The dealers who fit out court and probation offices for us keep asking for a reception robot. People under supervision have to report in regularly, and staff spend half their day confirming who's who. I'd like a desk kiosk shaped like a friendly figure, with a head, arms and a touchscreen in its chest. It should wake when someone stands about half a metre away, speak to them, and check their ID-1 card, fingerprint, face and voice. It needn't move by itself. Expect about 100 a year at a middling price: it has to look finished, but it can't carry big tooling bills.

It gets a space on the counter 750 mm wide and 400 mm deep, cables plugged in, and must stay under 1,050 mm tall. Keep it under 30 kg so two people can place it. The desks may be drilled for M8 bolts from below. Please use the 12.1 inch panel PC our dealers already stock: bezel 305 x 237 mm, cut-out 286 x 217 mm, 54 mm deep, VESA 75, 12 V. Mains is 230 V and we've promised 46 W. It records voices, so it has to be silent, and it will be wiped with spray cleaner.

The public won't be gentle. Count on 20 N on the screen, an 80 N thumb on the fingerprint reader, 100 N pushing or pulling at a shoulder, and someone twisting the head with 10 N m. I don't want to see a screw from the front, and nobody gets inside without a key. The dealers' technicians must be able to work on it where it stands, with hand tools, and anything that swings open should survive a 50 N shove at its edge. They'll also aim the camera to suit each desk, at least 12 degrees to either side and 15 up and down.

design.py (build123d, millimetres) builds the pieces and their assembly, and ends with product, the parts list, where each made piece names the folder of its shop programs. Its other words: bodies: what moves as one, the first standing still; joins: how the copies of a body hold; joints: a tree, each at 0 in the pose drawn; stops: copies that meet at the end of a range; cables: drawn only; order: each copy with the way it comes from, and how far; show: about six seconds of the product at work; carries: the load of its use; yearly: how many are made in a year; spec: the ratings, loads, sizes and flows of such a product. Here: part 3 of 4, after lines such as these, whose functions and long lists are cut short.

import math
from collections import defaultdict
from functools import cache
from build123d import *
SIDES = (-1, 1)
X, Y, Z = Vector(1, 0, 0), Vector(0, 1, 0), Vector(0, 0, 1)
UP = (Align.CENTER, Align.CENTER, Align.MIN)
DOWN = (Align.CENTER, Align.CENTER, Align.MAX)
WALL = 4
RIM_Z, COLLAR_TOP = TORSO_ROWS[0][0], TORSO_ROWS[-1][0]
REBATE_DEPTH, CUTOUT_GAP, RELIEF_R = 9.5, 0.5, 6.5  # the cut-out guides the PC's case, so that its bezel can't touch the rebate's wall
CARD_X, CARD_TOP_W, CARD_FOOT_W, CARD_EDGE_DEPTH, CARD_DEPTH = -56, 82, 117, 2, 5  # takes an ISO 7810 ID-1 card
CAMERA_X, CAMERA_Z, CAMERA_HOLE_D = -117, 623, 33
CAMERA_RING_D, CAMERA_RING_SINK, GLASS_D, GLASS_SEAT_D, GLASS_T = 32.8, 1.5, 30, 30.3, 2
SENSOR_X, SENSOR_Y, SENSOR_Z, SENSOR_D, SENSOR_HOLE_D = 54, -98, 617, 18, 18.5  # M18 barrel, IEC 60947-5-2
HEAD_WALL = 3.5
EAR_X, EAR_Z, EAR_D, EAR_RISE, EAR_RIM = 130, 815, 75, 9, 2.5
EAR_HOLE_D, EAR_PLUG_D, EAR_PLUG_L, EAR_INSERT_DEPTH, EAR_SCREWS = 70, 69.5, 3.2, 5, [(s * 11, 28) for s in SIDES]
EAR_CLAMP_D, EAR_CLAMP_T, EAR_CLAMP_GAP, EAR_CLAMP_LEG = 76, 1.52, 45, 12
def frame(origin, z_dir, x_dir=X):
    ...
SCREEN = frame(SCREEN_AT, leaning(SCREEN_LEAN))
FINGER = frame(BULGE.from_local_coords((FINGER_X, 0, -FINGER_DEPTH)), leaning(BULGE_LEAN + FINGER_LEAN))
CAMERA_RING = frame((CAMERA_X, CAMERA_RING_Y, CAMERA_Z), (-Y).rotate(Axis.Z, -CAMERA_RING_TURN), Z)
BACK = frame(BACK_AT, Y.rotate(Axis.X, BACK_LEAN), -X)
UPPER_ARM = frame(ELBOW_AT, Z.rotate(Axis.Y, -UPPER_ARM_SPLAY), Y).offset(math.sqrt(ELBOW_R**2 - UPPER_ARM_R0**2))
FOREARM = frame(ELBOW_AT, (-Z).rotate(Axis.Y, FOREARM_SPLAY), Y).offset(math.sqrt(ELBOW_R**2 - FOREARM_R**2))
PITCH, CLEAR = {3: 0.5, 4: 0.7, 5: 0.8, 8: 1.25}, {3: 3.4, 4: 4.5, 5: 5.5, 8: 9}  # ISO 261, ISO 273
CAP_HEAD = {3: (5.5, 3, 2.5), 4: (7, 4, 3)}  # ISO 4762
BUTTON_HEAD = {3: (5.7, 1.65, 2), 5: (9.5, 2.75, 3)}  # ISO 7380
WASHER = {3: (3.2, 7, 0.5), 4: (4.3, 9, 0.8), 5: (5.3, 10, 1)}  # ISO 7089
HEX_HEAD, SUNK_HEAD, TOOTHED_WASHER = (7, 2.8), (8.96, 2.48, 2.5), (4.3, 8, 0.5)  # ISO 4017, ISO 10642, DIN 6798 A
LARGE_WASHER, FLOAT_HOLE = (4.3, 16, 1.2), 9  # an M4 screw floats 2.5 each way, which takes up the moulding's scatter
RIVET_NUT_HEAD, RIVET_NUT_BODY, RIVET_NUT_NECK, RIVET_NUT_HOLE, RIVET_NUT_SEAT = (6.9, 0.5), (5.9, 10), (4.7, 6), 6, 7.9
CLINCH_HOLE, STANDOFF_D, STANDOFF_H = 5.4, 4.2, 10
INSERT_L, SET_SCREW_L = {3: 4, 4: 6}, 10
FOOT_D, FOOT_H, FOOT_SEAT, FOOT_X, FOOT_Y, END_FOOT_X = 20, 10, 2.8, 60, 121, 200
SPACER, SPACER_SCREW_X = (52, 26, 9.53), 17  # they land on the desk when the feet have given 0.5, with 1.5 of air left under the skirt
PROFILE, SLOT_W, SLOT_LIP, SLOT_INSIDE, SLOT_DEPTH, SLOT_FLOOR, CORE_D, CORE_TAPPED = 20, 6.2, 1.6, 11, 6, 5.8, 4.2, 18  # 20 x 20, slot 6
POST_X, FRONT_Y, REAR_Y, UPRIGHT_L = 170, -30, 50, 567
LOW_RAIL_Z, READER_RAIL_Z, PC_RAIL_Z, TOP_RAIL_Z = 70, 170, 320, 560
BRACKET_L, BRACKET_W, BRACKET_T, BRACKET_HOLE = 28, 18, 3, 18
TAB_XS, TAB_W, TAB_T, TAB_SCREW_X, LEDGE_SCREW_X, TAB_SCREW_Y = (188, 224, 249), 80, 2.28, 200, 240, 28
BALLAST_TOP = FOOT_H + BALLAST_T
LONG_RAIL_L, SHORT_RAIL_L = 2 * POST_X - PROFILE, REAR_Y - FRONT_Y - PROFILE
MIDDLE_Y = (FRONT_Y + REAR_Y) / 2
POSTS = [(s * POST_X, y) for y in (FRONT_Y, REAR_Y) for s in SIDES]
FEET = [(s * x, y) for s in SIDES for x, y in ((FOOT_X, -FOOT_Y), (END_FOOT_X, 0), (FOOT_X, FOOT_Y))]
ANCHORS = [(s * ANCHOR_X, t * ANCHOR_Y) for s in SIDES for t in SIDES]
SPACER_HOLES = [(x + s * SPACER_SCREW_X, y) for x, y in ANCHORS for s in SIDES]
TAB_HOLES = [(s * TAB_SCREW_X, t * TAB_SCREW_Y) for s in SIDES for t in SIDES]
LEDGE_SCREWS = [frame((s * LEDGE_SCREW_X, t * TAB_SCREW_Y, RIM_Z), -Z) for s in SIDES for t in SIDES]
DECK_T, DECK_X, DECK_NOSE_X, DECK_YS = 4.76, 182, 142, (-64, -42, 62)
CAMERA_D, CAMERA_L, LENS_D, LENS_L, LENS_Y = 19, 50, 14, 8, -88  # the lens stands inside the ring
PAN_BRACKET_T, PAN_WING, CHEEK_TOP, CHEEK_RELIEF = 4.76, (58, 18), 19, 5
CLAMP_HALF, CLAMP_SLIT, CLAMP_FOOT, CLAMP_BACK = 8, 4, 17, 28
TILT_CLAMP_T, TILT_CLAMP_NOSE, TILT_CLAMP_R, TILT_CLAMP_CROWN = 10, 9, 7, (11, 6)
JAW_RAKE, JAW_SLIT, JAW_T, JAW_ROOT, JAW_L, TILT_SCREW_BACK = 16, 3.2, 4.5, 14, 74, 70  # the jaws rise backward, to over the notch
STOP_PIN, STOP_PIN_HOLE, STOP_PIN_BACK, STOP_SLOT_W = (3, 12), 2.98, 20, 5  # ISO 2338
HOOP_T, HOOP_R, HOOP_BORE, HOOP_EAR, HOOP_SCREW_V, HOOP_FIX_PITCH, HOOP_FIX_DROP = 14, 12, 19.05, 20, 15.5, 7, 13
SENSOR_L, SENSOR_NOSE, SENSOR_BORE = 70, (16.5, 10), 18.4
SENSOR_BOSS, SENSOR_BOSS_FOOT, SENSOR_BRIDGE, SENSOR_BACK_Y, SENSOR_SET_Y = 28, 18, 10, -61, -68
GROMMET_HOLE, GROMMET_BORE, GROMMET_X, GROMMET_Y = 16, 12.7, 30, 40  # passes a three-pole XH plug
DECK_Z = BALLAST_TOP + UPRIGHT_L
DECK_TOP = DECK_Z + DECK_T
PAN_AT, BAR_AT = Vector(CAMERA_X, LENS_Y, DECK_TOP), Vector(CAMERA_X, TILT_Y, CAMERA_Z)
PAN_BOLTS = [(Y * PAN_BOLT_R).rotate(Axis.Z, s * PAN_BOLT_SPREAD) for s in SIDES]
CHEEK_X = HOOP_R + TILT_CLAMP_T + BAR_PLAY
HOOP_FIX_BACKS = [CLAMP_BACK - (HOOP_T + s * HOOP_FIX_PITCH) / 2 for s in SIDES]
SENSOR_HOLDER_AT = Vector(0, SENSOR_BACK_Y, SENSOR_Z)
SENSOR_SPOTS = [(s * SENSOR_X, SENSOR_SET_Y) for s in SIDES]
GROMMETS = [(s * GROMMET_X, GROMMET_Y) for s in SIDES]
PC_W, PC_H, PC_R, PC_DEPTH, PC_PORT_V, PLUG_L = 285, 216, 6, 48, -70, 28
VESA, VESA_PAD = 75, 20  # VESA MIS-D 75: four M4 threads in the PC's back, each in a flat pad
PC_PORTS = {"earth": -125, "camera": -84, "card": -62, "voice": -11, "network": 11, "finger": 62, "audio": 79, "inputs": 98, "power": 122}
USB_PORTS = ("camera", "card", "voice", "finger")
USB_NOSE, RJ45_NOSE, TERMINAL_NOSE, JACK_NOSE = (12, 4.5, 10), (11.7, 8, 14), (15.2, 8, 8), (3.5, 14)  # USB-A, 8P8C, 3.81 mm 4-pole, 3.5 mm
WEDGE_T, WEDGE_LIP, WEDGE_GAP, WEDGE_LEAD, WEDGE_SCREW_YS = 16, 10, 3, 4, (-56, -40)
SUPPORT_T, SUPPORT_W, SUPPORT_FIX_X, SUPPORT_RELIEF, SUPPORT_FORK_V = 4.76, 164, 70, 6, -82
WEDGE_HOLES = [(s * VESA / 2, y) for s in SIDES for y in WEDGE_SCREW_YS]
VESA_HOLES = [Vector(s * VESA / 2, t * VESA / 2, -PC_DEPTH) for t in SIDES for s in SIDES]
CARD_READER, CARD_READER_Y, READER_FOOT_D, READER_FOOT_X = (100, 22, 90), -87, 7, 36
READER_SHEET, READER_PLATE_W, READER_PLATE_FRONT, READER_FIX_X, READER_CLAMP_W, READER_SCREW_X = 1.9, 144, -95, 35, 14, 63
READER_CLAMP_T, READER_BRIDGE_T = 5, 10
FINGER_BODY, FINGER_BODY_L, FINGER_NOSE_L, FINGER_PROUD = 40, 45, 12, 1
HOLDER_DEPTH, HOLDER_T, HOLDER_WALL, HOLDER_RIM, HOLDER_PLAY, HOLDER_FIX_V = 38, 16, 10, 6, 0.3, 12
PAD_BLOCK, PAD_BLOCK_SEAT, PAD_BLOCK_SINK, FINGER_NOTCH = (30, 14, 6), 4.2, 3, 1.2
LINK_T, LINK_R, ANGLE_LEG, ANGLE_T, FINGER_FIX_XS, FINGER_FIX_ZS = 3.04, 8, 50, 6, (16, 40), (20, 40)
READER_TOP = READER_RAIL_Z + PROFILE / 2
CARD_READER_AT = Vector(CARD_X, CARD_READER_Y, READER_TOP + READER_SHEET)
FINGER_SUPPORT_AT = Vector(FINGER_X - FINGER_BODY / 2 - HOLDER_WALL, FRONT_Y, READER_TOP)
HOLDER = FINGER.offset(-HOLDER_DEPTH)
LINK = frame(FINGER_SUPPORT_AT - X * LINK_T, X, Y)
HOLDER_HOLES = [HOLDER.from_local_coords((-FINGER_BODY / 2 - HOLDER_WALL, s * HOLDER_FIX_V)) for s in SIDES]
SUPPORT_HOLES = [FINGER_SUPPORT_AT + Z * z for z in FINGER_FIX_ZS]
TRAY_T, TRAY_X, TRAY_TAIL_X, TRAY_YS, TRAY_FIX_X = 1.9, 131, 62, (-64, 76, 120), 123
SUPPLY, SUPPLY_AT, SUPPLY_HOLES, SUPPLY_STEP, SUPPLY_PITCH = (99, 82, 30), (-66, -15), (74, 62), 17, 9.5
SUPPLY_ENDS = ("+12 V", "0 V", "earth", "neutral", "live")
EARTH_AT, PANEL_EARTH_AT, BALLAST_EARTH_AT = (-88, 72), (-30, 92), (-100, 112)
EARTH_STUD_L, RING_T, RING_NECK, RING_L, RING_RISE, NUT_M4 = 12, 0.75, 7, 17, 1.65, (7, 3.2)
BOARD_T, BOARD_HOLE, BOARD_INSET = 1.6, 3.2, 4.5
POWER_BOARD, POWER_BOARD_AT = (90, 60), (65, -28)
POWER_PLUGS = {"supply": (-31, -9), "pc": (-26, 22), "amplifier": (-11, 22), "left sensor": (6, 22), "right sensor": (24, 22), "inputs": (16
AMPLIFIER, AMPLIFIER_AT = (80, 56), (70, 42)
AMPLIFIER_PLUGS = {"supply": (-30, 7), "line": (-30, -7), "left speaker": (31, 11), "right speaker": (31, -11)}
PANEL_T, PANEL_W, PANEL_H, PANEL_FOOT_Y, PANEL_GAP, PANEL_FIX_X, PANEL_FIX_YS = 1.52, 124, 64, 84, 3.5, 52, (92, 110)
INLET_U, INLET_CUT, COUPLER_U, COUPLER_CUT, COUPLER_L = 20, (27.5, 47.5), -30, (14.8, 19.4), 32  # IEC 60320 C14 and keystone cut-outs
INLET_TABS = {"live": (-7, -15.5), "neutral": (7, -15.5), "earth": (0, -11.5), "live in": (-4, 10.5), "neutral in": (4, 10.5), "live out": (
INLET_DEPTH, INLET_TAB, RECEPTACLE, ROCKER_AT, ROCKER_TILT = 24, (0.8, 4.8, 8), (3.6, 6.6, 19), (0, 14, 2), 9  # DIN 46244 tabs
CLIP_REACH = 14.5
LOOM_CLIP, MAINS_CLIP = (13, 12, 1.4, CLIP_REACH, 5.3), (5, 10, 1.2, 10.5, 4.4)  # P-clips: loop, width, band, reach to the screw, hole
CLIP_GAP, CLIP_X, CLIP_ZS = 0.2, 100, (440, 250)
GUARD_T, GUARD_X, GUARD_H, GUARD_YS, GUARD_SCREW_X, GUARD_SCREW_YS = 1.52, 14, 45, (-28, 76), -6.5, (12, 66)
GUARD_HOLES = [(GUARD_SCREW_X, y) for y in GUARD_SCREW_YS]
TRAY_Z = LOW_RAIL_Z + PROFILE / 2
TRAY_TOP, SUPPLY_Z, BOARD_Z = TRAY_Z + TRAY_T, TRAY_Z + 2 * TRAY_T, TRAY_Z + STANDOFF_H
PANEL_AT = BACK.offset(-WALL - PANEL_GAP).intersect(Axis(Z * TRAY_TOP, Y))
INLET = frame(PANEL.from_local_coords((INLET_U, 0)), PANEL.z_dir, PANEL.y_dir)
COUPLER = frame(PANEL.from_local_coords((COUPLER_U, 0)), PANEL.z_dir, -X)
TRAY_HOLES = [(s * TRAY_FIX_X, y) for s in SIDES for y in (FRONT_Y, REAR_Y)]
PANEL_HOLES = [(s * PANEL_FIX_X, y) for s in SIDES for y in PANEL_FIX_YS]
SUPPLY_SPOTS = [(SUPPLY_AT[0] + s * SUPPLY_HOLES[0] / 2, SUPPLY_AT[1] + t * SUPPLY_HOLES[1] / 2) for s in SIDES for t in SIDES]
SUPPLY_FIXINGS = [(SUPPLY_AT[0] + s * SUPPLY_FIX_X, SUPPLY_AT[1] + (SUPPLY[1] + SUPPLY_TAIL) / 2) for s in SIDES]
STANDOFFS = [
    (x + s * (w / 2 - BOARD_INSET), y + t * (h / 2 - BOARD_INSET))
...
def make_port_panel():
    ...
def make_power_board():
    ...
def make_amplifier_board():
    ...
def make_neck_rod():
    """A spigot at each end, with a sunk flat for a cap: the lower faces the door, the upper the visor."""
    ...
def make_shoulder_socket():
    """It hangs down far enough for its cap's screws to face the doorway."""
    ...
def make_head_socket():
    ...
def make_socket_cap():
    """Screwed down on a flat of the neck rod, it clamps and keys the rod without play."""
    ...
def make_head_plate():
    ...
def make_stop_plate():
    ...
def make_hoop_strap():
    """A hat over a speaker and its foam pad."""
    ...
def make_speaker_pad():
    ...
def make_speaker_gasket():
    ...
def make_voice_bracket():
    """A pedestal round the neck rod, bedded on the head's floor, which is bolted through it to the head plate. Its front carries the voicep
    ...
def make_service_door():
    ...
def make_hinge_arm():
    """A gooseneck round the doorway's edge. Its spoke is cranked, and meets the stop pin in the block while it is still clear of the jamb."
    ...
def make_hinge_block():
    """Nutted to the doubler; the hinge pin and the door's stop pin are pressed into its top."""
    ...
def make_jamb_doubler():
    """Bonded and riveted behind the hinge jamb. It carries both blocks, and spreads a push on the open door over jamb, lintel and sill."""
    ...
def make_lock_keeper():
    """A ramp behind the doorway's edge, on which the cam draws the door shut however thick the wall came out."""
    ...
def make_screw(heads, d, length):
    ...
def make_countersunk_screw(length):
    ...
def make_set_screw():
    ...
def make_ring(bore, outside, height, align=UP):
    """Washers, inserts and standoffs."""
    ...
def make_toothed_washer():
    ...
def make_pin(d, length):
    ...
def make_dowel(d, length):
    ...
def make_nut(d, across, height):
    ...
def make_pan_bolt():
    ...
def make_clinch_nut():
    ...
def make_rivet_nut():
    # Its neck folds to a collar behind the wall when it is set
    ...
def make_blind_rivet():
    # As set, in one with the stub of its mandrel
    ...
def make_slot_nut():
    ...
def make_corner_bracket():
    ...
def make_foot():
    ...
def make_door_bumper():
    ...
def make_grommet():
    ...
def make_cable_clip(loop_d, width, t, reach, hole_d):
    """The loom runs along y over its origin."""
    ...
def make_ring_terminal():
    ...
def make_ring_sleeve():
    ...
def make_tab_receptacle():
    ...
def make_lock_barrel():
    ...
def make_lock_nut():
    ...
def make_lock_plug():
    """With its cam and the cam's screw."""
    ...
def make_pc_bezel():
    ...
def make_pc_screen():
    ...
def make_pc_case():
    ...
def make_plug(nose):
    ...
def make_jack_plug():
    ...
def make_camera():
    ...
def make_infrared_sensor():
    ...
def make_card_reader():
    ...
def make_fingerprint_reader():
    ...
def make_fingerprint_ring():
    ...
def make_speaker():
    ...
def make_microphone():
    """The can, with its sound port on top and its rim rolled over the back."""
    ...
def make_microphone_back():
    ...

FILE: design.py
def make_microphone_boot():
    """A rubber cup that seals the capsule's front to its port."""
    with BuildPart() as part:
        Cylinder(BOOT_D / 2, BOOT_H, align=UP)
        Cylinder(BOOT_SPOUT[0] / 2, BOOT_SPOUT[1], align=DOWN)
        with Locations(Z * BOOT_H):
            CounterBoreHole(BOOT_BORE / 2, (MIC_D - BOOT_GRIP) / 2, BOOT_H - BOOT_FLOOR)
    return part.part


def make_voiceprint_module():
    with BuildPart() as part:
        Box(*VOICE_MODULE, align=UP)
        fillet(part.edges().filter_by(Axis.Z), 2)
        with BuildSketch():
            SlotCenterToCenter(2 * VOICE_SCREW_X, 8)
        extrude(amount=VOICE_EAR_T)
        with GridLocations(2 * VOICE_SCREW_X, 0, 2, 1):
            Hole(CLEAR[3] / 2)
    return part.part


SUPPLY_EDGE = SUPPLY[0] / 2 - SUPPLY_STEP
SUPPLY_ROW = len(SUPPLY_ENDS) * SUPPLY_PITCH + 1.5
SUPPLY_BLOCK = Vector(SUPPLY_EDGE + SUPPLY_STEP / 2, (SUPPLY_ROW - SUPPLY[1]) / 2 + 2, SUPPLY[2] - 13)


def make_power_supply():
    length, width, height = SUPPLY
    with BuildPart() as part:
        Box(length, width, 1.5, align=UP)
        with Locations(X * (-SUPPLY_STEP / 2)):
            Box(length - SUPPLY_STEP, width, height, align=UP)
        with Locations((-SUPPLY_STEP / 2, 0, height)):  # vents
            with GridLocations(8, 8, 8, 8):
                Hole(2.5, 1)
        with Locations(SUPPLY_BLOCK):
            Box(SUPPLY_STEP, SUPPLY_ROW, SUPPLY_BLOCK.Z, align=DOWN)
            with GridLocations(0, SUPPLY_PITCH, 1, len(SUPPLY_ENDS) + 1):
                Box(SUPPLY_STEP - 3, 1.5, 8, align=UP)
            with GridLocations(0, SUPPLY_PITCH, 1, len(SUPPLY_ENDS)):
                Cylinder(3.3, 2.5, align=UP)
        with GridLocations(*SUPPLY_HOLES, 2, 2):
            Hole(3 / 2, 3)
    return part.part


def make_terminal_cover():
    with BuildPart() as part:
        with Locations((SUPPLY[0] / 2, SUPPLY_BLOCK.Y, SUPPLY[2] - 0.5)):
            Box(SUPPLY_STEP, SUPPLY_ROW, 1.2, align=(Align.MAX, Align.CENTER, Align.MAX))
            Box(1.2, SUPPLY_ROW, 7, align=(Align.MAX, Align.CENTER, Align.MAX))
    return part.part


def make_mains_inlet():
    flange, well, socket_y = 3, 16.5, -13.5
    with BuildPart() as part:
        with BuildSketch():
            RectangleRounded(31, 51.5, 2)
        extrude(amount=flange)
        with BuildSketch():
            RectangleRounded(INLET_CUT[0] - 0.4, INLET_CUT[1] - 0.4, 2.3)
        extrude(amount=-INLET_DEPTH)
        with BuildSketch(Plane.XY.offset(flange)):
            with Locations((0, socket_y)):
                Polygon(*both_sides([(12.3, -8.3), (12.3, 3.3), (7.3, 8.3)]), align=None)
        extrude(amount=-well, mode=Mode.SUBTRACT)
        with Locations(*[(*INLET_TABS[pin], flange - well) for pin in ("live", "neutral", "earth")]):
            Box(2, 4, 15, align=UP)
        with Locations(*[(*tab, -INLET_DEPTH) for tab in INLET_TABS.values()]):
            Box(*INLET_TAB, align=DOWN)
        with Locations((*ROCKER_AT[:2], flange)):
            Box(19.2, 13, 18, mode=Mode.SUBTRACT)
        with BuildSketch(Plane.XY.offset(flange)):  # fuse drawer
            Rectangle(24, 8)
            Rectangle(23, 7, mode=Mode.SUBTRACT)
        extrude(amount=-1.5, mode=Mode.SUBTRACT)
        extrude(Plane.XZ * barbs(INLET_CUT[0]), amount=4, both=True)
    return part.part


def barbs(cut):
    """Snaps that spring out behind the port panel."""
    with BuildSketch(mode=Mode.PRIVATE) as section:
        Polygon((cut / 2 - 0.5, -PANEL_T - 7), (cut / 2 + 0.6, -PANEL_T - 0.1), (cut / 2 - 0.5, -PANEL_T - 0.1), align=None)
        mirror(about=Plane.YZ)
    return section.sketch


def make_mains_rocker():
    with BuildPart() as part:
        with BuildSketch(Plane.XZ):
            Polygon((-8.2, -3), (8.2, -3), (8.8, 3.2), (0, 1.8), (-8.8, 3.2), align=None)
        extrude(amount=6.3, both=True)
    return part.part


def make_network_coupler():
    width, height = COUPLER_CUT
    with BuildPart() as part:
        Box(width + 4, height + 4, 2, align=UP)
        Box(width - 0.2, height - 0.2, COUPLER_L, align=DOWN)
        extrude(Plane.YZ * barbs(height), amount=4, both=True)
        with Locations(Z * 2, Z * (RJ45_NOSE[2] - COUPLER_L)):
            Box(*RJ45_NOSE, align=DOWN, mode=Mode.SUBTRACT)
    return part.part


# ---------------------------------------------------------------- Places, in the order of assembly

PLACES, BODIES, JOINS = defaultdict(list), {name: [] for name in ("frame", "pan", "tilt", "door", "lock", "rocker")}, []


def fit(piece, *places, path=None, travel=25, by_door=False, body=None, **joins):
    """Files copies of a piece at their planes, and gives the steps that bring them there: along their own z or a path, and by the door once the torso is on."""
    steps = {}
    for place in places:
        PLACES[piece].append(place.location)
        name = f"{piece}-{len(PLACES[piece])}"
        BODIES[body or "frame"].append(name)
        JOINS.extend([name, other, kind] for kind, other in joins.items())
        moves = path or [place.z_dir * travel]
        moves = route(*moves, *by_door * [BACK.offset(-35).origin - sum(moves, place.origin), Y * 110])
        steps.setdefault(str(moves), {"put": [], **moves})["put"].append(name)
    return list(steps.values())


def xyz(vector):
    return [round(c, 3) + 0.0 for c in Vector(vector)]


def route(*moves):
    if len(moves) > 1:
        return {"path": [xyz(move) for move in moves]}
    return {"from": [round(c, 6) + 0.0 for c in moves[0].normalized()], "travel": round(moves[0].length)}


def group(name, steps, *moves):
    return [{"group": name, "steps": steps}, {"put": ["@" + name], **route(*moves)}]


def together(*parts):
    """The parts of one bought unit go in as one."""
    return [{**parts[0][0], "put": [name for steps in parts for name in steps[0]["put"]]}]


def level(z, spots=((0, 0),), way=Z):
    return [frame((x, y, z), way) for x, y in spots]


def within(plane, origin, z_dir=Z, x_dir=X):
    return Plane(plane.location * frame(origin, z_dir, x_dir).location)


def screwed(screw, faces, through=0, washer=None, **more):
    """Screws, on washers of that size, whose heads stand so far off the faces."""
    steps = fit(f"Washer M{washer}", *[face.offset(through) for face in faces], **more) if washer else []
    return steps + fit(screw, *[face.offset(through + (WASHER[washer][2] if washer else 0)) for face in faces], **more)


def clipped(piece, sizes, faces, screw, washer):
    """P-clips and their screws."""
    _, _, t, reach, _ = sizes
    return fit(piece, *[within(face, X * -reach) for face in faces]) + screwed(screw, faces, 2 * t + CLIP_GAP, washer)


def floating(screw, faces, through=0, **more):
    """M4 screws on large washers, over wide holes."""
    return fit("Large washer", *[face.offset(through) for face in faces], **more) + screwed(screw, faces, through + LARGE_WASHER[2], **more)


LONG_RAILS = [(FRONT_Y, LOW_RAIL_Z), (REAR_Y, LOW_RAIL_Z), (FRONT_Y, READER_RAIL_Z), (FRONT_Y, PC_RAIL_Z)]
SHORT_RAILS = [(s, z, up) for z, up in ((LOW_RAIL_Z, 1), (TOP_RAIL_Z, -1)) for s in SIDES]


def long_corners(y, z):
    return [frame((s * LONG_RAIL_L / 2, y, z + PROFILE / 2), Z, X * -s) for s in SIDES]


def short_corners(s, z, up):
    return [frame((s * POST_X, MIDDLE_Y + t * SHORT_RAIL_L / 2, z + up * PROFILE / 2), Z * up, Y * -t) for t in SIDES]


def on_rail(corners):
    return [within(corner, X * BRACKET_HOLE) for corner in corners]

def on_post(corners):
    return [within(corner, Z * BRACKET_HOLE, X, Z) for corner in corners]


CORNERS = [c for rail in LONG_RAILS for c in long_corners(*rail)] + [c for rail in SHORT_RAILS for c in short_corners(*rail)]
TRAY_FIXINGS = level(TRAY_Z, TRAY_HOLES)
READER_FIXINGS = level(READER_TOP, [(CARD_X + s * READER_FIX_X, FRONT_Y) for s in SIDES])
FINGER_FIXINGS = level(READER_TOP, [(FINGER_SUPPORT_AT.X + x, FRONT_Y) for x in FINGER_FIX_XS])
SUPPORT_FIXINGS = level(PC_RAIL_TOP.Z, [(s * SUPPORT_FIX_X, FRONT_Y) for s in SIDES])
LEFT_CLIPS, RIGHT_CLIPS = ([frame((s * CLIP_X, FRONT_Y + PROFILE / 2, z), Y, X * s) for z in (READER_RAIL_Z, PC_RAIL_Z)] for s in SIDES)
POST_CLIPS = [frame((POST_X, REAR_Y - PROFILE / 2, z), -Y) for z in CLIP_ZS]
NETWORK_CLIPS = [frame((CLIP_REACH - COUPLER_U, FRONT_Y + PROFILE / 2, READER_RAIL_Z), Y)]
CLIPS = LEFT_CLIPS + RIGHT_CLIPS + POST_CLIPS + NETWORK_CLIPS
MAINS_CLIPS = [frame((*hole, TRAY_TOP + GUARD_T), Z, -X) for hole in GUARD_HOLES[::-1]]
SLOT_FIXINGS = on_rail(CORNERS) + on_post(CORNERS) + TRAY_FIXINGS + READER_FIXINGS + FINGER_FIXINGS + SUPPORT_FIXINGS + CLIPS


def loaded(piece, place, length):
    """A profile and its hammer nuts."""
    spots = [(face, place.to_local_coords(face.origin)) for face in SLOT_FIXINGS]
    nuts = [frame(face.offset(-SLOT_LIP).origin, face.z_dir, place.z_dir) for face, p in spots if math.hypot(p.X, p.Y) < PROFILE and abs(p.Z) < length / 2]
    return fit(piece, place) + fit("Slot nut", *nuts, path=[place.z_dir * (length + PROFILE)])


def build_frame():
    steps = fit("Ballast", *level(FOOT_H)) + fit("Foot", *level(FOOT_H, FEET), path=[Z * -20]) + screwed("Screw M4x10", level(FOOT_H, FEET, -Z), FOOT_SEAT)
    steps += fit("Anchor spacer", *level(FOOT_H - SPACER[2], ANCHORS), path=[Z * -20]) + screwed("Screw M4x16", level(BALLAST_TOP, SPACER_HOLES))
    for k, (x, y) in enumerate(POSTS, 1):
        corners = [c for rail in SHORT_RAILS for c in short_corners(*rail) if math.hypot(c.origin.X - x, c.origin.Y - y) < PROFILE]
        post = loaded("Upright", frame((x, y, BALLAST_TOP + UPRIGHT_L / 2), Z), UPRIGHT_L)
        post += fit("Corner bracket", *corners, path=[corners[0].x_dir * 20]) + screwed("Button screw M5x8", on_post(corners), BRACKET_T)
        steps += group(f"upright {k}", post, Z * 30) + screwed("Button screw M5x20", level(FOOT_H, [(x, y)], -Z))
    for k, (s, z, up) in enumerate(SHORT_RAILS, 1):
        steps += group(f"short rail {k}", loaded("Short rail", frame((s * POST_X, MIDDLE_Y, z), Y), SHORT_RAIL_L), X * (100 * s))
        steps += screwed("Button screw M5x8", on_rail(short_corners(s, z, up)), BRACKET_T)
    for k, (y, z) in enumerate(LONG_RAILS, 1):
        corners = long_corners(y, z)
        steps += group(f"long rail {k}", loaded("Long rail", frame((0, y, z), X, Y), LONG_RAIL_L), Y * math.copysign(130, y))
        steps += fit("Corner bracket", *corners) + screwed("Button screw M5x8", on_rail(corners) + on_post(corners), BRACKET_T)
        if y == REAR_Y:
            steps += group("gear tray", build_tray(), Z * 20, Y * 220) + screwed("Button screw M5x8", TRAY_FIXINGS, TRAY_T, washer=5)
            steps += earthed([BALLAST_EARTH], "Screw M4x8")
    return steps


def rings(spot, z, *turns):
    return [frame((*spot, z + TOOTHED_WASHER[2] + k * RING_T), Z, X.rotate(Axis.Z, turn)) for k, turn in enumerate(turns)]


TRAY_EARTHS = rings(EARTH_AT, TRAY_TOP, 10, -45, -120, 120, 180)
INLET_EARTH, = rings(PANEL_EARTH_AT, TRAY_TOP + PANEL_T, -90)
PANEL_EARTH, = rings(PANEL_EARTH_AT, INLET_EARTH.origin.Z + RING_T + NUT_M4[1], 180)
BALLAST_EARTH, = rings(BALLAST_EARTH_AT, BALLAST_TOP, -90)


def earthed(stack, fastener, **more):
    """Ring terminals on a toothed washer, which bites into the metal under it."""
    steps = fit("Toothed washer", stack[0].offset(-TOOTHED_WASHER[2]), **more)
    for ring in stack:
        steps += together(fit("Ring terminal", ring, **more), fit("Ring sleeve", ring, crimp=f"Ring terminal-{len(PLACES['Ring terminal'])}", **more))
    return steps + fit(fastener, stack[-1].offset(RING_T), **more)


def build_tray():
    supply = fit("Supply plate", *level(TRAY_TOP, [SUPPLY_AT])) + together(*[fit(part, *level(SUPPLY_Z, [SUPPLY_AT])) for part in ("Power supply", "Terminal cover")])
    supply += screwed("Button screw M3x4", level(TRAY_TOP, SUPPLY_SPOTS, -Z), washer=3)  # the supply's maker allows 2 mm into its base

    # Standoffs, studs and nuts are self-clinching: the sheet flows into a groove under each head, which isn't drawn
    steps = fit("Gear tray", *level(TRAY_Z))
    steps += fit("Standoff", *level(TRAY_Z, STANDOFFS), path=[Z * -20], press="Gear tray-1")
    steps += fit("Earth stud", *level(TRAY_Z, [EARTH_AT]), path=[Z * -20], press="Gear tray-1")
    steps += fit("Clinch nut", *level(TRAY_Z, PANEL_HOLES + SUPPLY_FIXINGS + GUARD_HOLES, -Z), press="Gear tray-1")
    steps += group("supply", supply, Z * 30) + screwed("Screw M4x8", level(SUPPLY_Z, SUPPLY_FIXINGS))
    steps += fit("Mains guard", *level(TRAY_TOP)) + clipped("Mains clip", MAINS_CLIP, MAINS_CLIPS, "Screw M4x10", 4)
    steps += fit("Power board", *level(BOARD_Z, [POWER_BOARD_AT])) + fit("Amplifier board", *level(BOARD_Z, [AMPLIFIER_AT]))
    steps += screwed("Button screw M3x6", level(BOARD_Z, STANDOFFS), BOARD_T)
    return steps + earthed(TRAY_EARTHS, "Nut M4")


def build_mounts():
    seat = frame(CARD_READER_AT, Z)
    ends = [(CARD_X + s * READER_SCREW_X, CARD_READER_Y) for s in SIDES]
    card = fit("Reader plate", seat.offset(-READER_SHEET)) + fit("Clinch nut", *level(READER_TOP, ends, -Z), press="Reader plate-1") + fit("Card reader", seat)
    card += fit("Reader pad", seat.offset(CARD_READER[2]), glue="Card reader-1") + fit("Reader clamp", seat, travel=100)
    card += screwed("Screw M4x10", level(seat.origin.Z, ends), READER_CLAMP_T, washer=4)
    steps = group("card reader", card, Y * -130) + screwed("Button screw M5x8", READER_FIXINGS, READER_SHEET, washer=5)

    steps += fit("Fingerprint support", frame(FINGER_SUPPORT_AT, -Y), path=[Z * 25]) + screwed("Button screw M5x12", FINGER_FIXINGS, ANGLE_T, washer=5)
    holder = fit("Fingerprint holder", HOLDER) + fit("Fingerprint link", LINK, path=[X * -20]) + screwed("Screw M4x12", [frame(p, -X, Y) for p in HOLDER_HOLES], LINK_T)
    finger = group("fingerprint holder", holder, Y * -130) + floating("Screw M4x10", [frame(p, -X, Y) for p in SUPPORT_HOLES], LINK_T)
    return steps + finger + fit("Inclined support", frame(PC_RAIL_TOP, Z)) + screwed("Button screw M5x10", SUPPORT_FIXINGS, SUPPORT_T)


TILT_CLAMP = frame(BAR_AT + X * (HOOP_R + TILT_CLAMP_T / 2), X, (-Z).rotate(Axis.X, JAW_RAKE))
HOOP = frame(BAR_AT + Y * (CLAMP_BACK - HOOP_T / 2), -Y)
CAMERA = frame((CAMERA_X, LENS_Y, CAMERA_Z), -Y)
SENSORS = [frame((s * SENSOR_X, SENSOR_Y, SENSOR_Z), -Y) for s in SIDES]


def build_camera():
    """The mount goes in by the door and up through the notch in the shoulder plate; it is aimed and locked from the door, with the PC running."""
    pin = within(TILT_CLAMP, on_tilt_clamp(0, STOP_PIN_BACK) + Z * (TILT_CLAMP_T / 2 + PAN_BRACKET_T - STOP_PIN[1]))
    clamp = fit("Tilt clamp", TILT_CLAMP, body="tilt") + fit("Stop pin", pin, body="tilt", press="Tilt clamp-1")
    mount = fit("Pan bracket", frame(PAN_AT, Z), body="pan") + group("tilt clamp", clamp, X * -30)
    mount += fit("Camera bar", frame(BAR_AT + X * CHEEK_X, X, Y), path=[X * -30], body="pan", press="Pan bracket-1")
    mount += fit("Camera hoop", HOOP, path=[X * -30], body="tilt")
    mount += screwed("Screw M3x30", [frame(BAR_AT + (-HOOP_R, back, -HOOP_FIX_DROP), -X, Y) for back in HOOP_FIX_BACKS], travel=40, body="tilt")
    mount += fit("Camera", CAMERA, travel=CAMERA_L, body="tilt", clamp="Camera hoop-1") + screwed("Screw M3x16", [within(HOOP, (-CLAMP_HALF, HOOP_SCREW_V), -X, Y)], body="tilt")
    steps = group("camera mount", mount, Z * 2, Y * 76, Z * -200, X * 60, Y * 170)
    steps += screwed("Pan bolt", [frame(PAN_AT + bolt, -Z) for bolt in PAN_BOLTS], DECK_T, washer=4, body="pan", travel=100, by_door=True)
    return steps + screwed("Screw M3x16", [within(TILT_CLAMP, (JAW_SLIT / 2 + JAW_T, TILT_SCREW_BACK), X, Y)], body="tilt", travel=170, by_door=True)


SHOULDER_SOCKET, HEAD_SOCKET = frame(Z * DECK_Z, -Z, -X), frame(Z * HEAD_PLATE_TOP, Z, -X)


def capped(socket, length, **way_in):
    """The cap on a flat of the neck rod, and its two screws."""
    seat = within(socket, (0, ROD_FLAT, length - CAP_H / 2), Y)
    steps = fit("Socket cap", seat, clamp="Neck rod-1", **way_in)
    return steps + screwed("Button screw M5x20", [within(seat, X * (s * CAP_SCREW_X)) for s in SIDES], CAP_T, travel=130)


def build_shoulders():
    deck = fit("Shoulder plate", *level(DECK_Z)) + fit("Shoulder socket", SHOULDER_SOCKET) + screwed("Screw M4x12", level(DECK_TOP, SOCKET_HOLES))
    deck += fit("Grommet", *level(DECK_Z, GROMMETS), snap="Shoulder plate-1")
    deck += fit("Wedge block", *[frame((s * VESA / 2, 0, DECK_Z), X, Y) for s in SIDES], path=[Z * -20]) + screwed("Screw M4x12", level(DECK_TOP, WEDGE_HOLES))
    steps = clipped("Cable clip", LOOM_CLIP, CLIPS, "Button screw M5x8", 5)
    return steps + group("shoulder plate", deck, Z * 50) + screwed("Button screw M5x20", level(DECK_TOP, POSTS))


def build_torso():
    """It is fitted out on the bench and lowered over the frame, until its surround lies against the noses of the PC's wedges and support."""
    torso = fit("Torso shell", Plane.XY) + fit("Screen surround", SCREEN, travel=100, glue="Torso shell-1")
    torso += fit("Bezel gasket", SCREEN.offset(-REBATE_DEPTH), travel=100, glue="Screen surround-1")
    ring = CAMERA_RING.offset(-CAMERA_RING_SINK)
    torso += fit("Camera ring", ring, glue="Torso shell-1") + fit("Camera window", ring.offset(-GLASS_T), glue="Camera ring-1")
    holder = fit("Sensor holder", frame(SENSOR_HOLDER_AT, Z), glue="Torso shell-1")
    holder += fit("Insert M4", *level(SENSOR_Z - SENSOR_BOSS_FOOT, SENSOR_SPOTS, -Z), press="Sensor holder-1")  # all inserts are knurled and melted in
    torso += group("sensor holder", holder, Y * 60, Z * -200, Y * 220)
    keeper = fit("Lock keeper", KEEPER) + fit("Insert M4", *[screw.offset(-WALL) for screw in KEEPER_SCREWS], press="Lock keeper-1")
    torso += group("lock keeper", keeper, Y * -20, X * -60, Y * 110)
    torso += screwed("Countersunk screw M4x12", KEEPER_SCREWS)
    studs = [within(DOUBLER, (*spot, DOUBLER_T), -Z) for spot in BLOCK_STUDS]
    jamb = fit("Jamb doubler", DOUBLER, glue="Torso shell-1") + fit("Block stud", *studs, path=[BACK.z_dir * 25], press="Jamb doubler-1")
    for k, hinge in enumerate(HINGES, 1):
        block = fit("Hinge block", hinge)
        for pin, x in (("Hinge pin", 0), ("Door stop pin", DOOR_STOP_X)):
            block += fit(pin, within(hinge, (x, 0, HINGE_T / 2 - HINGE_PIN_L)), press=f"Hinge block-{k}")
        jamb += group(f"hinge block {k}", block + fit("Washer M5", hinge.offset(HINGE_BLOCK_TOP)), BACK.z_dir * -30)
    jamb += screwed("Nut M4", studs, DOUBLER_T + HINGE_T, washer=4)
    torso += group("hinge jamb", jamb, Y * -60, X * 80, Z * -600) + fit("Blind rivet", *RIVETS, stake="Jamb doubler-1")
    for k, (s, side, own) in enumerate(((-1, "Left", left_of), (1, "Right", lambda plane: plane)), 1):
        tab = fit("Shell tab", frame((s * TAB_SCREW_X, 0, BALLAST_TOP), Z, X * s))
        for x, z in ((TAB_SCREW_X, BALLAST_TOP), (LEDGE_SCREW_X, RIM_Z + WALL)):
            tab += fit("Clinch nut", *level(z + TAB_T, [(s * x, t * TAB_SCREW_Y) for t in SIDES]), press=f"Shell tab-{k}")
        torso += group(f"{side.lower()} tab", tab, Z * 2, X * (-60 * s), Z * -70)
        arm, screws = fit("Elbow", own(UPPER_ARM)), [own(screw) for screw in ARM_SCREWS]
        for half, end, screw in zip((f"{side} upper arm", f"{side} forearm"), (own(UPPER_ARM), own(FOREARM)), screws):
            parts = fit(half, end, glue=f"Elbow-{k}") + fit("Rivet nut", within(screw, Z * RIVET_NUT_HEAD[1], -Z), crimp=f"{half}-1")
            arm += group(half.lower(), parts, end.z_dir * 25)
            JOINS.append([f"{half}-1", "Torso shell-1", "glue"])
        # The screws clock both halves on their spigots and draw them home while the adhesive is wet
        torso += group(f"{side.lower()} arm", arm, X * (110 * s)) + floating("Screw M4x20", [within(screw, Z * -WALL, -Z) for screw in screws], travel=100, by_door=True)
    torso += screwed("Countersunk screw M4x12", LEDGE_SCREWS)
    return group("torso", torso, Z * 620)


PORTS = {name: within(SCREEN, (u, PC_PORT_V, -PC_DEPTH), -Z) for name, u in PC_PORTS.items()}
PC_EARTH = frame(PORTS["earth"].offset(TOOTHED_WASHER[2]).origin, PORTS["earth"].z_dir, -SCREEN.y_dir)
COUPLER_PORT = within(COUPLER, Z * -COUPLER_L, -Z)
ROCKER = within(INLET, ROCKER_AT, Z.rotate(Axis.Y, -ROCKER_TILT), X.rotate(Axis.Y, -ROCKER_TILT))


def build_units():
    panel = fit("Port panel", frame(PANEL_AT, Z)) + fit("Earth stud", *level(TRAY_TOP, [PANEL_EARTH_AT]), path=[Z * -20], press="Port panel-1")
    panel += earthed([INLET_EARTH], "Nut M4") + earthed([PANEL_EARTH], "Nut M4")
    steps = group("port panel", panel, Y * -2, BACK.y_dir * 140, Y * 120) + screwed("Screw M4x8", level(TRAY_TOP, PANEL_HOLES), PANEL_T, by_door=True)
    steps += together(fit("Mains inlet", INLET, travel=60, snap="Port panel-1"), fit("Mains rocker", ROCKER, body="rocker"))
    steps += fit("Tab receptacle", *[within(INLET, (*tab, -INLET_DEPTH), -Z) for tab in INLET_TABS.values()], path=[INLET.z_dir * -22, Z * 130], by_door=True, clamp="Mains inlet-1")
    steps += fit("Network coupler", COUPLER, travel=60, snap="Port panel-1")
    steps += fit("Infrared sensor", *SENSORS, travel=130)
    steps += fit("Set screw M4x10", *level(SENSOR_Z - SENSOR_D / 2 - SET_SCREW_L, SENSOR_SPOTS, -Z), path=[Z * -80, Y * -100])
    steps += together(fit("Fingerprint reader", FINGER, path=[FINGER.z_dir * -50, Y * 220]), fit("Fingerprint ring", FINGER))
    pad = within(HOLDER, X * (FINGER_BODY / 2 - FINGER_NOTCH + PAD_BLOCK[2]), X, Y)
    steps += fit("Pad block", pad, path=[X * (FINGER_NOTCH + HOLDER_PLAY / 2), FINGER.z_dir * -30, Y * 220])
    bolt = screwed("Screw M4x20", [pad], 20 - PAD_BLOCK_SINK) + fit("Nut M4", pad.offset(FINGER_NOTCH + HOLDER_PLAY + HOLDER_WALL), path=[X * -20])
    steps += group("side bolt", bolt, X * 16, Y * 65, X * -70, Y * 170)
    steps += together(fit("PC case", SCREEN, travel=120), *[fit(part, SCREEN, glue="PC case-1") for part in ("PC bezel", "PC screen")])  # one unit, screwed and bonded by its maker
    # The PC rests in the surround's cut-out while its four screws, which face the door, draw it on its gasket
    pads = [within(SCREEN, hole, -Z) for hole in VESA_HOLES]
    steps += floating("Screw M4x12", pads[:2], SUPPORT_T, travel=200) + floating("Screw M4x20", pads[2:], WEDGE_LIP, travel=200)
    steps += earthed([PC_EARTH], "Screw M4x8", by_door=True)
    for plug, ports in (("USB plug", USB_PORTS), ("Terminal plug", ("power", "inputs")), ("Audio plug", ["audio"]), ("Network plug", ["network"])):
        steps += fit(plug, *[PORTS[port] for port in ports], by_door=True, press="PC case-1")
    return steps + fit("Network plug", COUPLER_PORT, by_door=True, press="Network coupler-1")


VOICE = frame((0, VOICE_Y, VOICE_Z), -Y)
THROUGH_FACE = Y * -160


def build_head():
    """It is finished on the bench, with its leads down the rod, and clamped from the door. Only lifted out again does it show the screws that free the visor."""
    ears = [within(VOICE, X * (s * VOICE_SCREW_X)) for s in SIDES]
    voice = fit("Voice bracket", *level(HEAD_PLATE_Z), glue="Head shell-1") + fit("Insert M3", *ears, press="Voice bracket-1")
    voice += fit("Voiceprint module", VOICE) + screwed("Button screw M3x6", ears, VOICE_EAR_T)

    plate = fit("Head plate", *level(HEAD_PLATE_Z)) + fit("Clinch nut", *level(HEAD_PLATE_TOP, HEAD_SCREWS), press="Head plate-1")
    plate += fit("Head socket", HEAD_SOCKET) + screwed("Screw M4x10", level(HEAD_PLATE_Z, SOCKET_HOLES, -Z))
    plate += fit("Stop plate", *[frame((s * STOP_X, 0, HEAD_PLATE_TOP), Z, Y * -s) for s in SIDES]) + screwed("Button screw M3x6", level(HEAD_PLATE_TOP, STOP_HOLES), STOP_T)
    for k, s in enumerate(SIDES, 1):
        face = frame((s * HEAD_PLATE_L / 2, 0, EAR_Z), X * s, Y)
        plate += fit("Speaker", face, travel=50) + fit("Speaker gasket", face, glue=f"Speaker-{k}")
        plate += fit("Speaker pad", frame((s * sum(STRAP_XS) / 2, 0, HEAD_PLATE_TOP + SPEAKER), Z), glue=f"Speaker-{k}")
    plate += fit("Hoop strap", *[frame((s * x, 0, HEAD_PLATE_TOP), Z, Y) for s in SIDES for x in STRAP_XS], travel=45)
    plate += screwed("Button screw M3x4", level(HEAD_PLATE_TOP, STRAP_HOLES), STRAP_T)

    head = fit("Head shell", Plane.XY) + group("voice bracket", voice, Z * 50, THROUGH_FACE)
    for k, port in enumerate(MIC_PORTS, 1):
        capsule = within(port, Z * (BOOT_FLOOR + MIC_H), -Z)
        microphone = fit("Microphone boot", port, glue="Head shell-1")
        microphone += together(fit("Microphone", capsule, path=[port.z_dir * 15], press=f"Microphone boot-{k}"), fit("Microphone back", capsule, crimp=f"Microphone-{k}"))
        head += group(f"microphone {k}", microphone, port.z_dir * 65, THROUGH_FACE)
    head += group("head plate", plate, Z * 7.6, X * (2 * EAR_X)) + screwed("Countersunk screw M4x50", level(HEAD_FLOOR_Z + HEAD_SCREW_SINK, HEAD_SCREWS, -Z), travel=60)
    for k, s in enumerate(SIDES, 1):
        ear = frame((s * EAR_X, 0, EAR_Z), X * s, Y * s)
        mouths = [within(ear, (*spot, -EAR_PLUG_L), -Z) for spot in EAR_SCREWS]
        inside = [ear.z_dir * -85, THROUGH_FACE]
        head += group(f"ear cover {k}", fit("Ear cover", ear) + fit("Insert M3", *mouths, press=f"Ear cover-{k}"), ear.z_dir * 25)
        head += fit("Ear clamp", ear.offset(-HEAD_WALL - EAR_CLAMP_T), path=inside) + screwed("Button screw M3x6", mouths, HEAD_WALL - EAR_PLUG_L + EAR_CLAMP_T, path=inside)
    head += fit("Neck rod", *level(HEAD_PLATE_TOP - ROD_L / 2), path=[Z * -90]) + capped(HEAD_SOCKET, HEAD_SOCKET_L, path=[THROUGH_FACE])
    carrier = fit("Visor carrier", *level(HEAD_PLATE_TOP)) + fit("Insert M4", *level(HEAD_PLATE_TOP, CARRIER_SCREWS, -Z), press="Visor carrier-1")
    head += group("visor carrier", carrier, THROUGH_FACE) + screwed("Countersunk screw M4x50", level(HEAD_FLOOR_Z + HEAD_SCREW_SINK, CARRIER_SCREWS, -Z), travel=60)
    head += fit("Visor", Plane.XY, path=[THROUGH_FACE], glue="Visor carrier-1")
    # The rod centres the collar before the torso is screwed to the ballast from below
    steps = group("head", head, Z * 250) + floating("Screw M4x16", level(FOOT_H, TAB_HOLES, -Z))
    return steps + capped(SHOULDER_SOCKET, SHOULDER_SOCKET_L, by_door=True)


DOOR_EARTH = within(DOOR, (*DOOR_EARTH_AT, -TOOTHED_WASHER[2]), -Z, -Y)


def build_door():
    """The door is finished on the bench, lowered on its pins while it stands open, and swung shut."""
    door = fit("Service door", DOOR, body="door")
    for stud, spots in (("Door stud", [*DOOR_STUDS, DOOR_PEG]), ("Earth stud", [DOOR_EARTH_AT])):
        door += fit(stud, *[within(DOOR, (*spot, DOOR_T), -Z) for spot in spots], path=[DOOR.z_dir * 25], body="door", press="Service door-1")
    door += fit("Hinge arm", *HINGES, path=[DOOR.z_dir * -25], body="door")
    door += screwed("Nut M4", [within(DOOR, spot, -Z) for spot in DOOR_STUDS], HINGE_FOOT_T, washer=4, body="door")
    door += fit("Door bumper", *[within(DOOR, ((DOOR_LAP - DOOR_W) / 2, s * BUMPER_V), -Z) for s in SIDES], body="door", glue="Service door-1")
    door += fit("Lock barrel", LOCK, body="door") + fit("Lock nut", LOCK.offset(-DOOR_T - LOCK_NUT_Z), path=[LOCK.z_dir * -25], body="door")
    door += fit("Lock plug", LOCK, path=[LOCK.z_dir * -25], body="lock")
    door += earthed([DOOR_EARTH], "Nut M4", body="door")  # its lead reaches out of the doorway
    built, hung = group("door", door, DOOR.y_dir * (HINGE_T + DOOR_LIFT), X * (HINGE_SETBACK + 2 * HINGE_EYE_R), DOOR.z_dir * 40)
    return [built, {**hung, "turn": {"at": xyz(HINGES[0].origin), "axis": list(DOOR.y_dir), "angle": DOOR_SWING}}]


ORDER = build_frame() + build_mounts() + build_shoulders() + build_torso() + build_head() + build_units() + build_camera() + build_door()


# ---------------------------------------------------------------- Harness


def cable(d, colour, *stations):
    """Stations are (point, direction), with the body after them where it isn't the frame."""
    return {"d": d, "finish": f"{colour} plastic", "through": [[*(body or ["frame"]), xyz(point), xyz(Vector(way).normalized())] for point, way, *body in stations]}


def via(clips, u, v, way=Z, sizes=LOOM_CLIP):
    """Through cable clips, so far off the middle of each."""
    loop_d, width, t, reach, _ = sizes
    return [(clip.from_local_coords((u - reach, 0, v + loop_d / 2 + t)) + way * (s * min(width, loop_d + t)), way) for clip in clips for s in SIDES]


def into_pc(port, aside=0):
    end = PORTS[port].from_local_coords((aside, 0, PLUG_L))
    return [(end, SCREEN.z_dir)]


def header(board_at, plug_at, aside=(0, 0)):
    return Vector(*board_at, BOARD_Z + BOARD_T) + plug_at + aside


def terminal(name):
    return Vector(*SUPPLY_AT, SUPPLY_Z) + SUPPLY_BLOCK + (3, (SUPPLY_ENDS.index(name) - 2) * SUPPLY_PITCH, 2)


def inlet_tab(name, behind=0):
    return INLET.from_local_coords((*INLET_TABS[name], -INLET_DEPTH - RECEPTACLE[2] - behind))


def lug(ring, way=1):
    return ring.from_local_coords((RING_L, 0, RING_RISE)), ring.x_dir * way


def down_the_neck(x, y):
    return [((x, y, HEAD_PLATE_TOP + ROD_ENDS[1] + 2), -Z), ((x, y, HEAD_PLATE_TOP - ROD_L - ROD_ENDS[0] - 2), -Z)]


def through_deck(x):
    return [((x, GROMMET_Y, DECK_TOP + 3), -Z), ((x, GROMMET_Y, DECK_Z - 3), -Z)]

def mains_cables():
    inward, cables = -INLET.z_dir, []
    for s, core, colour in ((1, "live", "brown"), (-1, "neutral", "blue")):
        across = inlet_tab(f"{core} in") - inlet_tab(core)
        cables.append(cable(2.3, colour, (inlet_tab(core), inward), (inlet_tab(core, 13) + across / 2, across), (inlet_tab(f"{core} in"), -inward)))
        cables.append(cable(2.3, colour, (inlet_tab(f"{core} out"), inward), *via(MAINS_CLIPS, 1.15 * s, 0.65, -Y, MAINS_CLIP), (terminal(core) + X * 7, -X), (terminal(core), -X)))
    stud, earth, zero = Vector(*EARTH_AT, TRAY_TOP), terminal("earth"), terminal("0 V")
    service_loop = [(stud + at, way) for at, way in (((5, 34, 20), -X), ((-45, 4, 30), -Y), ((5, -28, 22), X), ((42, -10, 10), Y))]  # lets the port panel lie outside the door
    door_loop = [(stud + at, way) for at, way in (((-30, 0, 18), Z), ((-10, -10, 120), Z + X), ((35, 10, 165), Z))]
    return cables + [
        cable(2.3, "green", (inlet_tab("earth"), inward), (INLET_EARTH.origin + (0, -30, 14), -Z), lug(INLET_EARTH, -1)),
        cable(2.3, "green", lug(PANEL_EARTH), *service_loop, lug(TRAY_EARTHS[0], -1)),
        cable(2.3, "green", lug(TRAY_EARTHS[1]), (stud + (60, -26, 6), X), *via(MAINS_CLIPS[1:], 0, -1.3, -Y, MAINS_CLIP), (earth + X * 10, -X), (earth, -X)),
        cable(2.3, "green", lug(TRAY_EARTHS[2]), (stud + (-15, -30, 32), Z - Y * 0.3), *via(LEFT_CLIPS, 4, 0), lug(PC_EARTH, -1)),
        cable(2.3, "green", lug(TRAY_EARTHS[3]), (BALLAST_EARTH.origin + (-10, 2, 54), -Z), (BALLAST_EARTH.origin + (0, -30, 16), Y * -0.2 - Z), lug(BALLAST_EARTH, -1)),
        cable(2.3, "green", lug(TRAY_EARTHS[4]), *door_loop, (*lug(DOOR_EARTH, -1), "door")),
        cable(1.5, "green", (earth, X), (earth + X * 8, X), ((earth + zero) / 2 + X * 13, -Y), (zero + X * 8, -X), (zero, -X)),
    ]


def low_voltage_cables():
    cables = []
    for s, end, colour in ((-1, "+12 V", "red"), (1, "0 V", "black")):
        feed, pc = header(POWER_BOARD_AT, POWER_PLUGS["supply"], Y * (2 * s)), header(POWER_BOARD_AT, POWER_PLUGS["pc"], X * (2 * s))
        out, amplifier = header(POWER_BOARD_AT, POWER_PLUGS["amplifier"], X * (1.25 * s)), header(AMPLIFIER_AT, AMPLIFIER_PLUGS["supply"], Y * (1.25 * s))
        cables += [
            cable(2, colour, (terminal(end), X), (terminal(end) + X * 10, X), (feed + (-10, 0, 26), X), (feed + Z * 16, -Z), (feed, -Z)),
            cable(2, colour, (pc, Z), (pc + Z * 16, Z), *via(RIGHT_CLIPS, 4.5, 1.2 * s), *into_pc("power", 1.2 * s)),
            cable(1.5, colour, (out, Z), (out + Z * 12, Z), ((out + amplifier) / 2 + Z * (28 + s), amplifier - out), (amplifier + Z * 12, -Z), (amplifier, -Z)),
        ]
    inputs, line = header(POWER_BOARD_AT, POWER_PLUGS["inputs"]), header(AMPLIFIER_AT, AMPLIFIER_PLUGS["line"])
    card, finger = CARD_READER_AT + (-20, CARD_READER[1] / 2, CARD_READER[2] / 2), FINGER.offset(-FINGER_NOSE_L - FINGER_BODY_L).origin
    voice = VOICE.from_local_coords((0, 4, VOICE_MODULE[2]))
    cables += [
        cable(3.5, "grey", (inputs, Z), (inputs + Z * 12, Z), *via(RIGHT_CLIPS, 0, -4), *into_pc("inputs")),
        cable(3, "black", (line, Z), (line + Z * 12, Z), *via(RIGHT_CLIPS, 0, 4), *into_pc("audio")),
        cable(3.5, "black", (finger, -FINGER.z_dir), *via(RIGHT_CLIPS[1:], -4, 0), *into_pc("finger")),
        cable(3.5, "black", (card, Y), *via(LEFT_CLIPS[1:], -3.5, -2), *into_pc("card")),
        cable(4.5, "blue", (COUPLER_PORT.offset(PLUG_L).origin, COUPLER_PORT.z_dir), *via(NETWORK_CLIPS, 0, 0), *into_pc("network")),
        cable(3.5, "black", (CAMERA.offset(-CAMERA_L).origin, Y, "tilt"), *through_deck(CAMERA_X), *into_pc("camera")),
        cable(3.5, "black", (voice, -Y), (voice + (0, -20, 22), Z), (voice + (0, 24, 76), Y), *down_the_neck(0, -3), *into_pc("voice")),
    ]
    for s, side, sensor, port in zip(SIDES, ("left", "right"), SENSORS, MIC_PORTS):
        plug = header(POWER_BOARD_AT, POWER_PLUGS[f"{side} sensor"])
        cables.append(cable(4, "grey", (sensor.offset(-SENSOR_L).origin, Y), *through_deck(s * GROMMET_X), *via(POST_CLIPS, 2.3 * s, 2.5, -Z), (plug + Z * 14, -Z), (plug, -Z)))
        for t, colour in zip(SIDES, ("red", "black")):
            plug, mic = header(AMPLIFIER_AT, AMPLIFIER_PLUGS[f"{side} speaker"], Y * (1.25 * t)), port.from_local_coords((0, 1.27 * t, BOOT_FLOOR + MIC_H))
            tag = Vector(s * STOP_X, 2 + t, EAR_Z + 7)
            cables += [
                cable(1.5, colour, (tag, X * -s), ((s * 18, tag.Y, tag.Z + 30), X * -s), *down_the_neck(2.5 * s, tag.Y), *via(POST_CLIPS, 2 * s + t, -2.5, -Z), (plug + Z * 12, -Z), (plug, -Z)),
                cable(0.9, colour, (mic, port.z_dir), (VOICE.from_local_coords((s * VOICE_MODULE[0] / 2, 4 + 2 * t, 11)), X * -s)),
            ]
    return cables


def copies(piece, shape):
    return [place * shape for place in PLACES[piece]]


if __name__ == "__main__":
    assembly = Compound(children=[
        *copies("Torso shell", make_torso_shell()),  # Torso shell
        *copies("Screen surround", make_screen_surround()),  # Screen surround
        *copies("Bezel gasket", make_bezel_gasket()),  # Bezel gasket
        *copies("Left upper arm", make_left_upper_arm()),  # Left upper arm
        *copies("Right upper arm", make_right_upper_arm()),  # Right upper arm
        *copies("Left forearm", make_left_forearm()),  # Left forearm
        *copies("Right forearm", make_right_forearm()),  # Right forearm
        *copies("Elbow", make_elbow()),  # Elbow
        *copies("Head shell", make_head_shell()),  # Head shell
        *copies("Visor", make_visor()),  # Visor
        *copies("Visor carrier", make_visor_carrier()),  # Visor carrier
        *copies("Ear cover", make_ear_cover()),  # Ear cover
        *copies("Ear clamp", make_ear_clamp()),  # Ear clamp
        *copies("Camera ring", make_camera_ring()),  # Camera ring
        *copies("Ballast", make_ballast()),  # Ballast
        *copies("Anchor spacer", make_anchor_spacer()),  # Anchor spacer
        *copies("Upright", make_upright()),  # Upright
        *copies("Long rail", make_long_rail()),  # Long rail
        *copies("Short rail", make_short_rail()),  # Short rail
        *copies("Shell tab", make_shell_tab()),  # Shell tab
        *copies("Shoulder plate", make_shoulder_plate()),  # Shoulder plate
        *copies("Pan bracket", make_pan_bracket()),  # Pan bracket
        *copies("Camera bar", make_camera_bar()),  # Camera bar
        *copies("Tilt clamp", make_tilt_clamp()),  # Tilt clamp
        *copies("Camera hoop", make_camera_hoop()),  # Camera hoop
        *copies("Sensor holder", make_sensor_holder()),  # Sensor holder
        *copies("Wedge block", make_wedge_block()),  # Wedge block
        *copies("Inclined support", make_inclined_support()),  # Inclined support
        *copies("Reader plate", make_reader_plate()),  # Reader plate
        *copies("Reader clamp", make_reader_clamp()),  # Reader clamp
        *copies("Reader pad", make_reader_pad()),  # Reader pad
        *copies("Fingerprint support", make_fingerprint_support()),  # Fingerprint support
        *copies("Fingerprint link", make_fingerprint_link()),  # Fingerprint link
        *copies("Fingerprint holder", make_fingerprint_holder()),  # Fingerprint holder
        *copies("Pad block", make_pad_block()),  # Pad block
        *copies("Gear tray", make_gear_tray()),  # Gear tray
        *copies("Supply plate", make_supply_plate()),  # Supply plate
        *copies("Mains guard", make_mains_guard()),  # Mains guard
        *copies("Port panel", make_port_panel()),  # Port panel
        *copies("Power board", make_power_board()),  # Power board
        *copies("Amplifier board", make_amplifier_board()),  # Amplifier board
        *copies("Neck rod", make_neck_rod()),  # Neck rod
        *copies("Shoulder socket", make_shoulder_socket()),  # Shoulder socket
        *copies("Head socket", make_head_socket()),  # Head socket
        *copies("Socket cap", make_socket_cap()),  # Socket cap
        *copies("Head plate", make_head_plate()),  # Head plate
        *copies("Stop plate", make_stop_plate()),  # Stop plate
        *copies("Hoop strap", make_hoop_strap()),  # Hoop strap
        *copies("Speaker pad", make_speaker_pad()),  # Speaker pad
        *copies("Speaker gasket", make_speaker_gasket()),  # Speaker gasket
        *copies("Voice bracket", make_voice_bracket()),  # Voice bracket
        *copies("Service door", make_service_door()),  # Service door
        *copies("Hinge arm", make_hinge_arm()),  # Hinge arm
        *copies("Hinge block", make_hinge_block()),  # Hinge block
        *copies("Jamb doubler", make_jamb_doubler()),  # Jamb doubler
        *copies("Lock keeper", make_lock_keeper()),  # Lock keeper
        *copies("PC case", make_pc_case()),  # PC case
        *copies("PC bezel", make_pc_bezel()),  # PC bezel
        *copies("PC screen", make_pc_screen()),  # PC screen
        *copies("Camera", make_camera()),  # Camera
        *copies("Infrared sensor", make_infrared_sensor()),  # Infrared sensor
        *copies("Card reader", make_card_reader()),  # Card reader
        *copies("Fingerprint reader", make_fingerprint_reader()),  # Fingerprint reader
        *copies("Fingerprint ring", make_fingerprint_ring()),  # Fingerprint ring
        *copies("Voiceprint module", make_voiceprint_module()),  # Voiceprint module
        *copies("Speaker", make_speaker()),  # Speaker
        *copies("Power supply", make_power_supply()),  # Power supply
        *copies("Terminal cover", make_terminal_cover()),  # Terminal cover
        *copies("Mains inlet", make_mains_inlet()),  # Mains inlet
        *copies("Mains rocker", make_mains_rocker()),  # Mains rocker
        *copies("Network coupler", make_network_coupler()),  # Network coupler
        *copies("Ring terminal", make_ring_terminal()),  # Ring terminal
        *copies("Lock barrel", make_lock_barrel()),  # Lock barrel
        *copies("Lock plug", make_lock_plug()),  # Lock plug
        *copies("Ring sleeve", make_ring_sleeve()),  # Ring sleeve
        *copies("Microphone", make_microphone()),  # Microphone
        *copies("Microphone back", make_microphone_back()),  # Microphone back
        *copies("Microphone boot", make_microphone_boot()),  # Microphone boot
        *copies("Corner bracket", make_corner_bracket()),  # Corner bracket
        *copies("Slot nut", make_slot_nut()),  # Slot nut
        *copies("Foot", make_foot()),  # Foot
        *copies("Grommet", make_grommet()),  # Grommet
        *copies("Cable clip", make_cable_clip(*LOOM_CLIP)),  # Cable clip
        *copies("Mains clip", make_cable_clip(*MAINS_CLIP)),  # Mains clip
        *copies("Clinch nut", make_clinch_nut()),  # Clinch nut
        *copies("Rivet nut", make_rivet_nut()),  # Rivet nut
        *copies("Blind rivet", make_blind_rivet()),  # Blind rivet
        *copies("Door bumper", make_door_bumper()),  # Door bumper
        *copies("Toothed washer", make_toothed_washer()),  # Toothed washer
        *copies("Tab receptacle", make_tab_receptacle()),  # Tab receptacle
        *copies("Pan bolt", make_pan_bolt()),  # Pan bolt
        *copies("Hinge pin", make_dowel(HINGE_PIN_D, HINGE_PIN_L)),  # Hinge pin
        *copies("Door stop pin", make_dowel(HINGE_PIN_D, HINGE_PIN_L)),  # Door stop pin
        *copies("Camera window", make_pin(GLASS_D, GLASS_T)),  # Camera window
        *copies("Network plug", make_plug(RJ45_NOSE)),  # Network plug
        *copies("USB plug", make_plug(USB_NOSE)),  # USB plug
        *copies("Terminal plug", make_plug(TERMINAL_NOSE)),  # Terminal plug
        *copies("Audio plug", make_jack_plug()),  # Audio plug
        *copies("Lock nut", make_lock_nut()),  # Lock nut
        *copies("Nut M4", make_nut(4, *NUT_M4)),  # Nut M4
        *copies("Screw M3x16", make_screw(CAP_HEAD, 3, 16)),  # Screw M3x16
        *copies("Screw M3x30", make_screw(CAP_HEAD, 3, 30)),  # Screw M3x30
        *copies("Screw M4x8", make_screw(CAP_HEAD, 4, 8)),  # Screw M4x8
        *copies("Screw M4x10", make_screw(CAP_HEAD, 4, 10)),  # Screw M4x10
        *copies("Screw M4x12", make_screw(CAP_HEAD, 4, 12)),  # Screw M4x12
        *copies("Screw M4x16", make_screw(CAP_HEAD, 4, 16)),  # Screw M4x16
        *copies("Screw M4x20", make_screw(CAP_HEAD, 4, 20)),  # Screw M4x20
        *copies("Button screw M3x4", make_screw(BUTTON_HEAD, 3, 4)),  # Button screw M3x4
        *copies("Button screw M3x6", make_screw(BUTTON_HEAD, 3, 6)),  # Button screw M3x6
        *copies("Button screw M5x8", make_screw(BUTTON_HEAD, 5, 8)),  # Button screw M5x8
        *copies("Button screw M5x10", make_screw(BUTTON_HEAD, 5, 10)),  # Button screw M5x10
        *copies("Button screw M5x12", make_screw(BUTTON_HEAD, 5, 12)),  # Button screw M5x12
        *copies("Button screw M5x20", make_screw(BUTTON_HEAD, 5, 20)),  # Button screw M5x20
        *copies("Countersunk screw M4x12", make_countersunk_screw(12)),  # Countersunk screw M4x12
        *copies("Countersunk screw M4x50", make_countersunk_screw(50)),  # Countersunk screw M4x50
        *copies("Set screw M4x10", make_set_screw()),  # Set screw M4x10
        *copies("Washer M3", make_ring(*WASHER[3])),  # Washer M3
        *copies("Washer M4", make_ring(*WASHER[4])),  # Washer M4
        *copies("Washer M5", make_ring(*WASHER[5])),  # Washer M5
        *copies("Insert M3", make_ring(3, 4, INSERT_L[3], DOWN)),  # Insert M3
        *copies("Insert M4", make_ring(4, 5, INSERT_L[4], DOWN)),  # Insert M4
        *copies("Standoff", make_ring(3, STANDOFF_D, STANDOFF_H)),  # Standoff
        *copies("Earth stud", make_pin(4, EARTH_STUD_L)),  # Earth stud
        *copies("Door stud", make_pin(4, DOOR_STUD_L)),  # Door stud
        *copies("Block stud", make_pin(4, BLOCK_STUD_L)),  # Block stud
        *copies("Stop pin", make_dowel(*STOP_PIN)),  # Stop pin
        *copies("Large washer", make_ring(*LARGE_WASHER)),  # Large washer
    ])
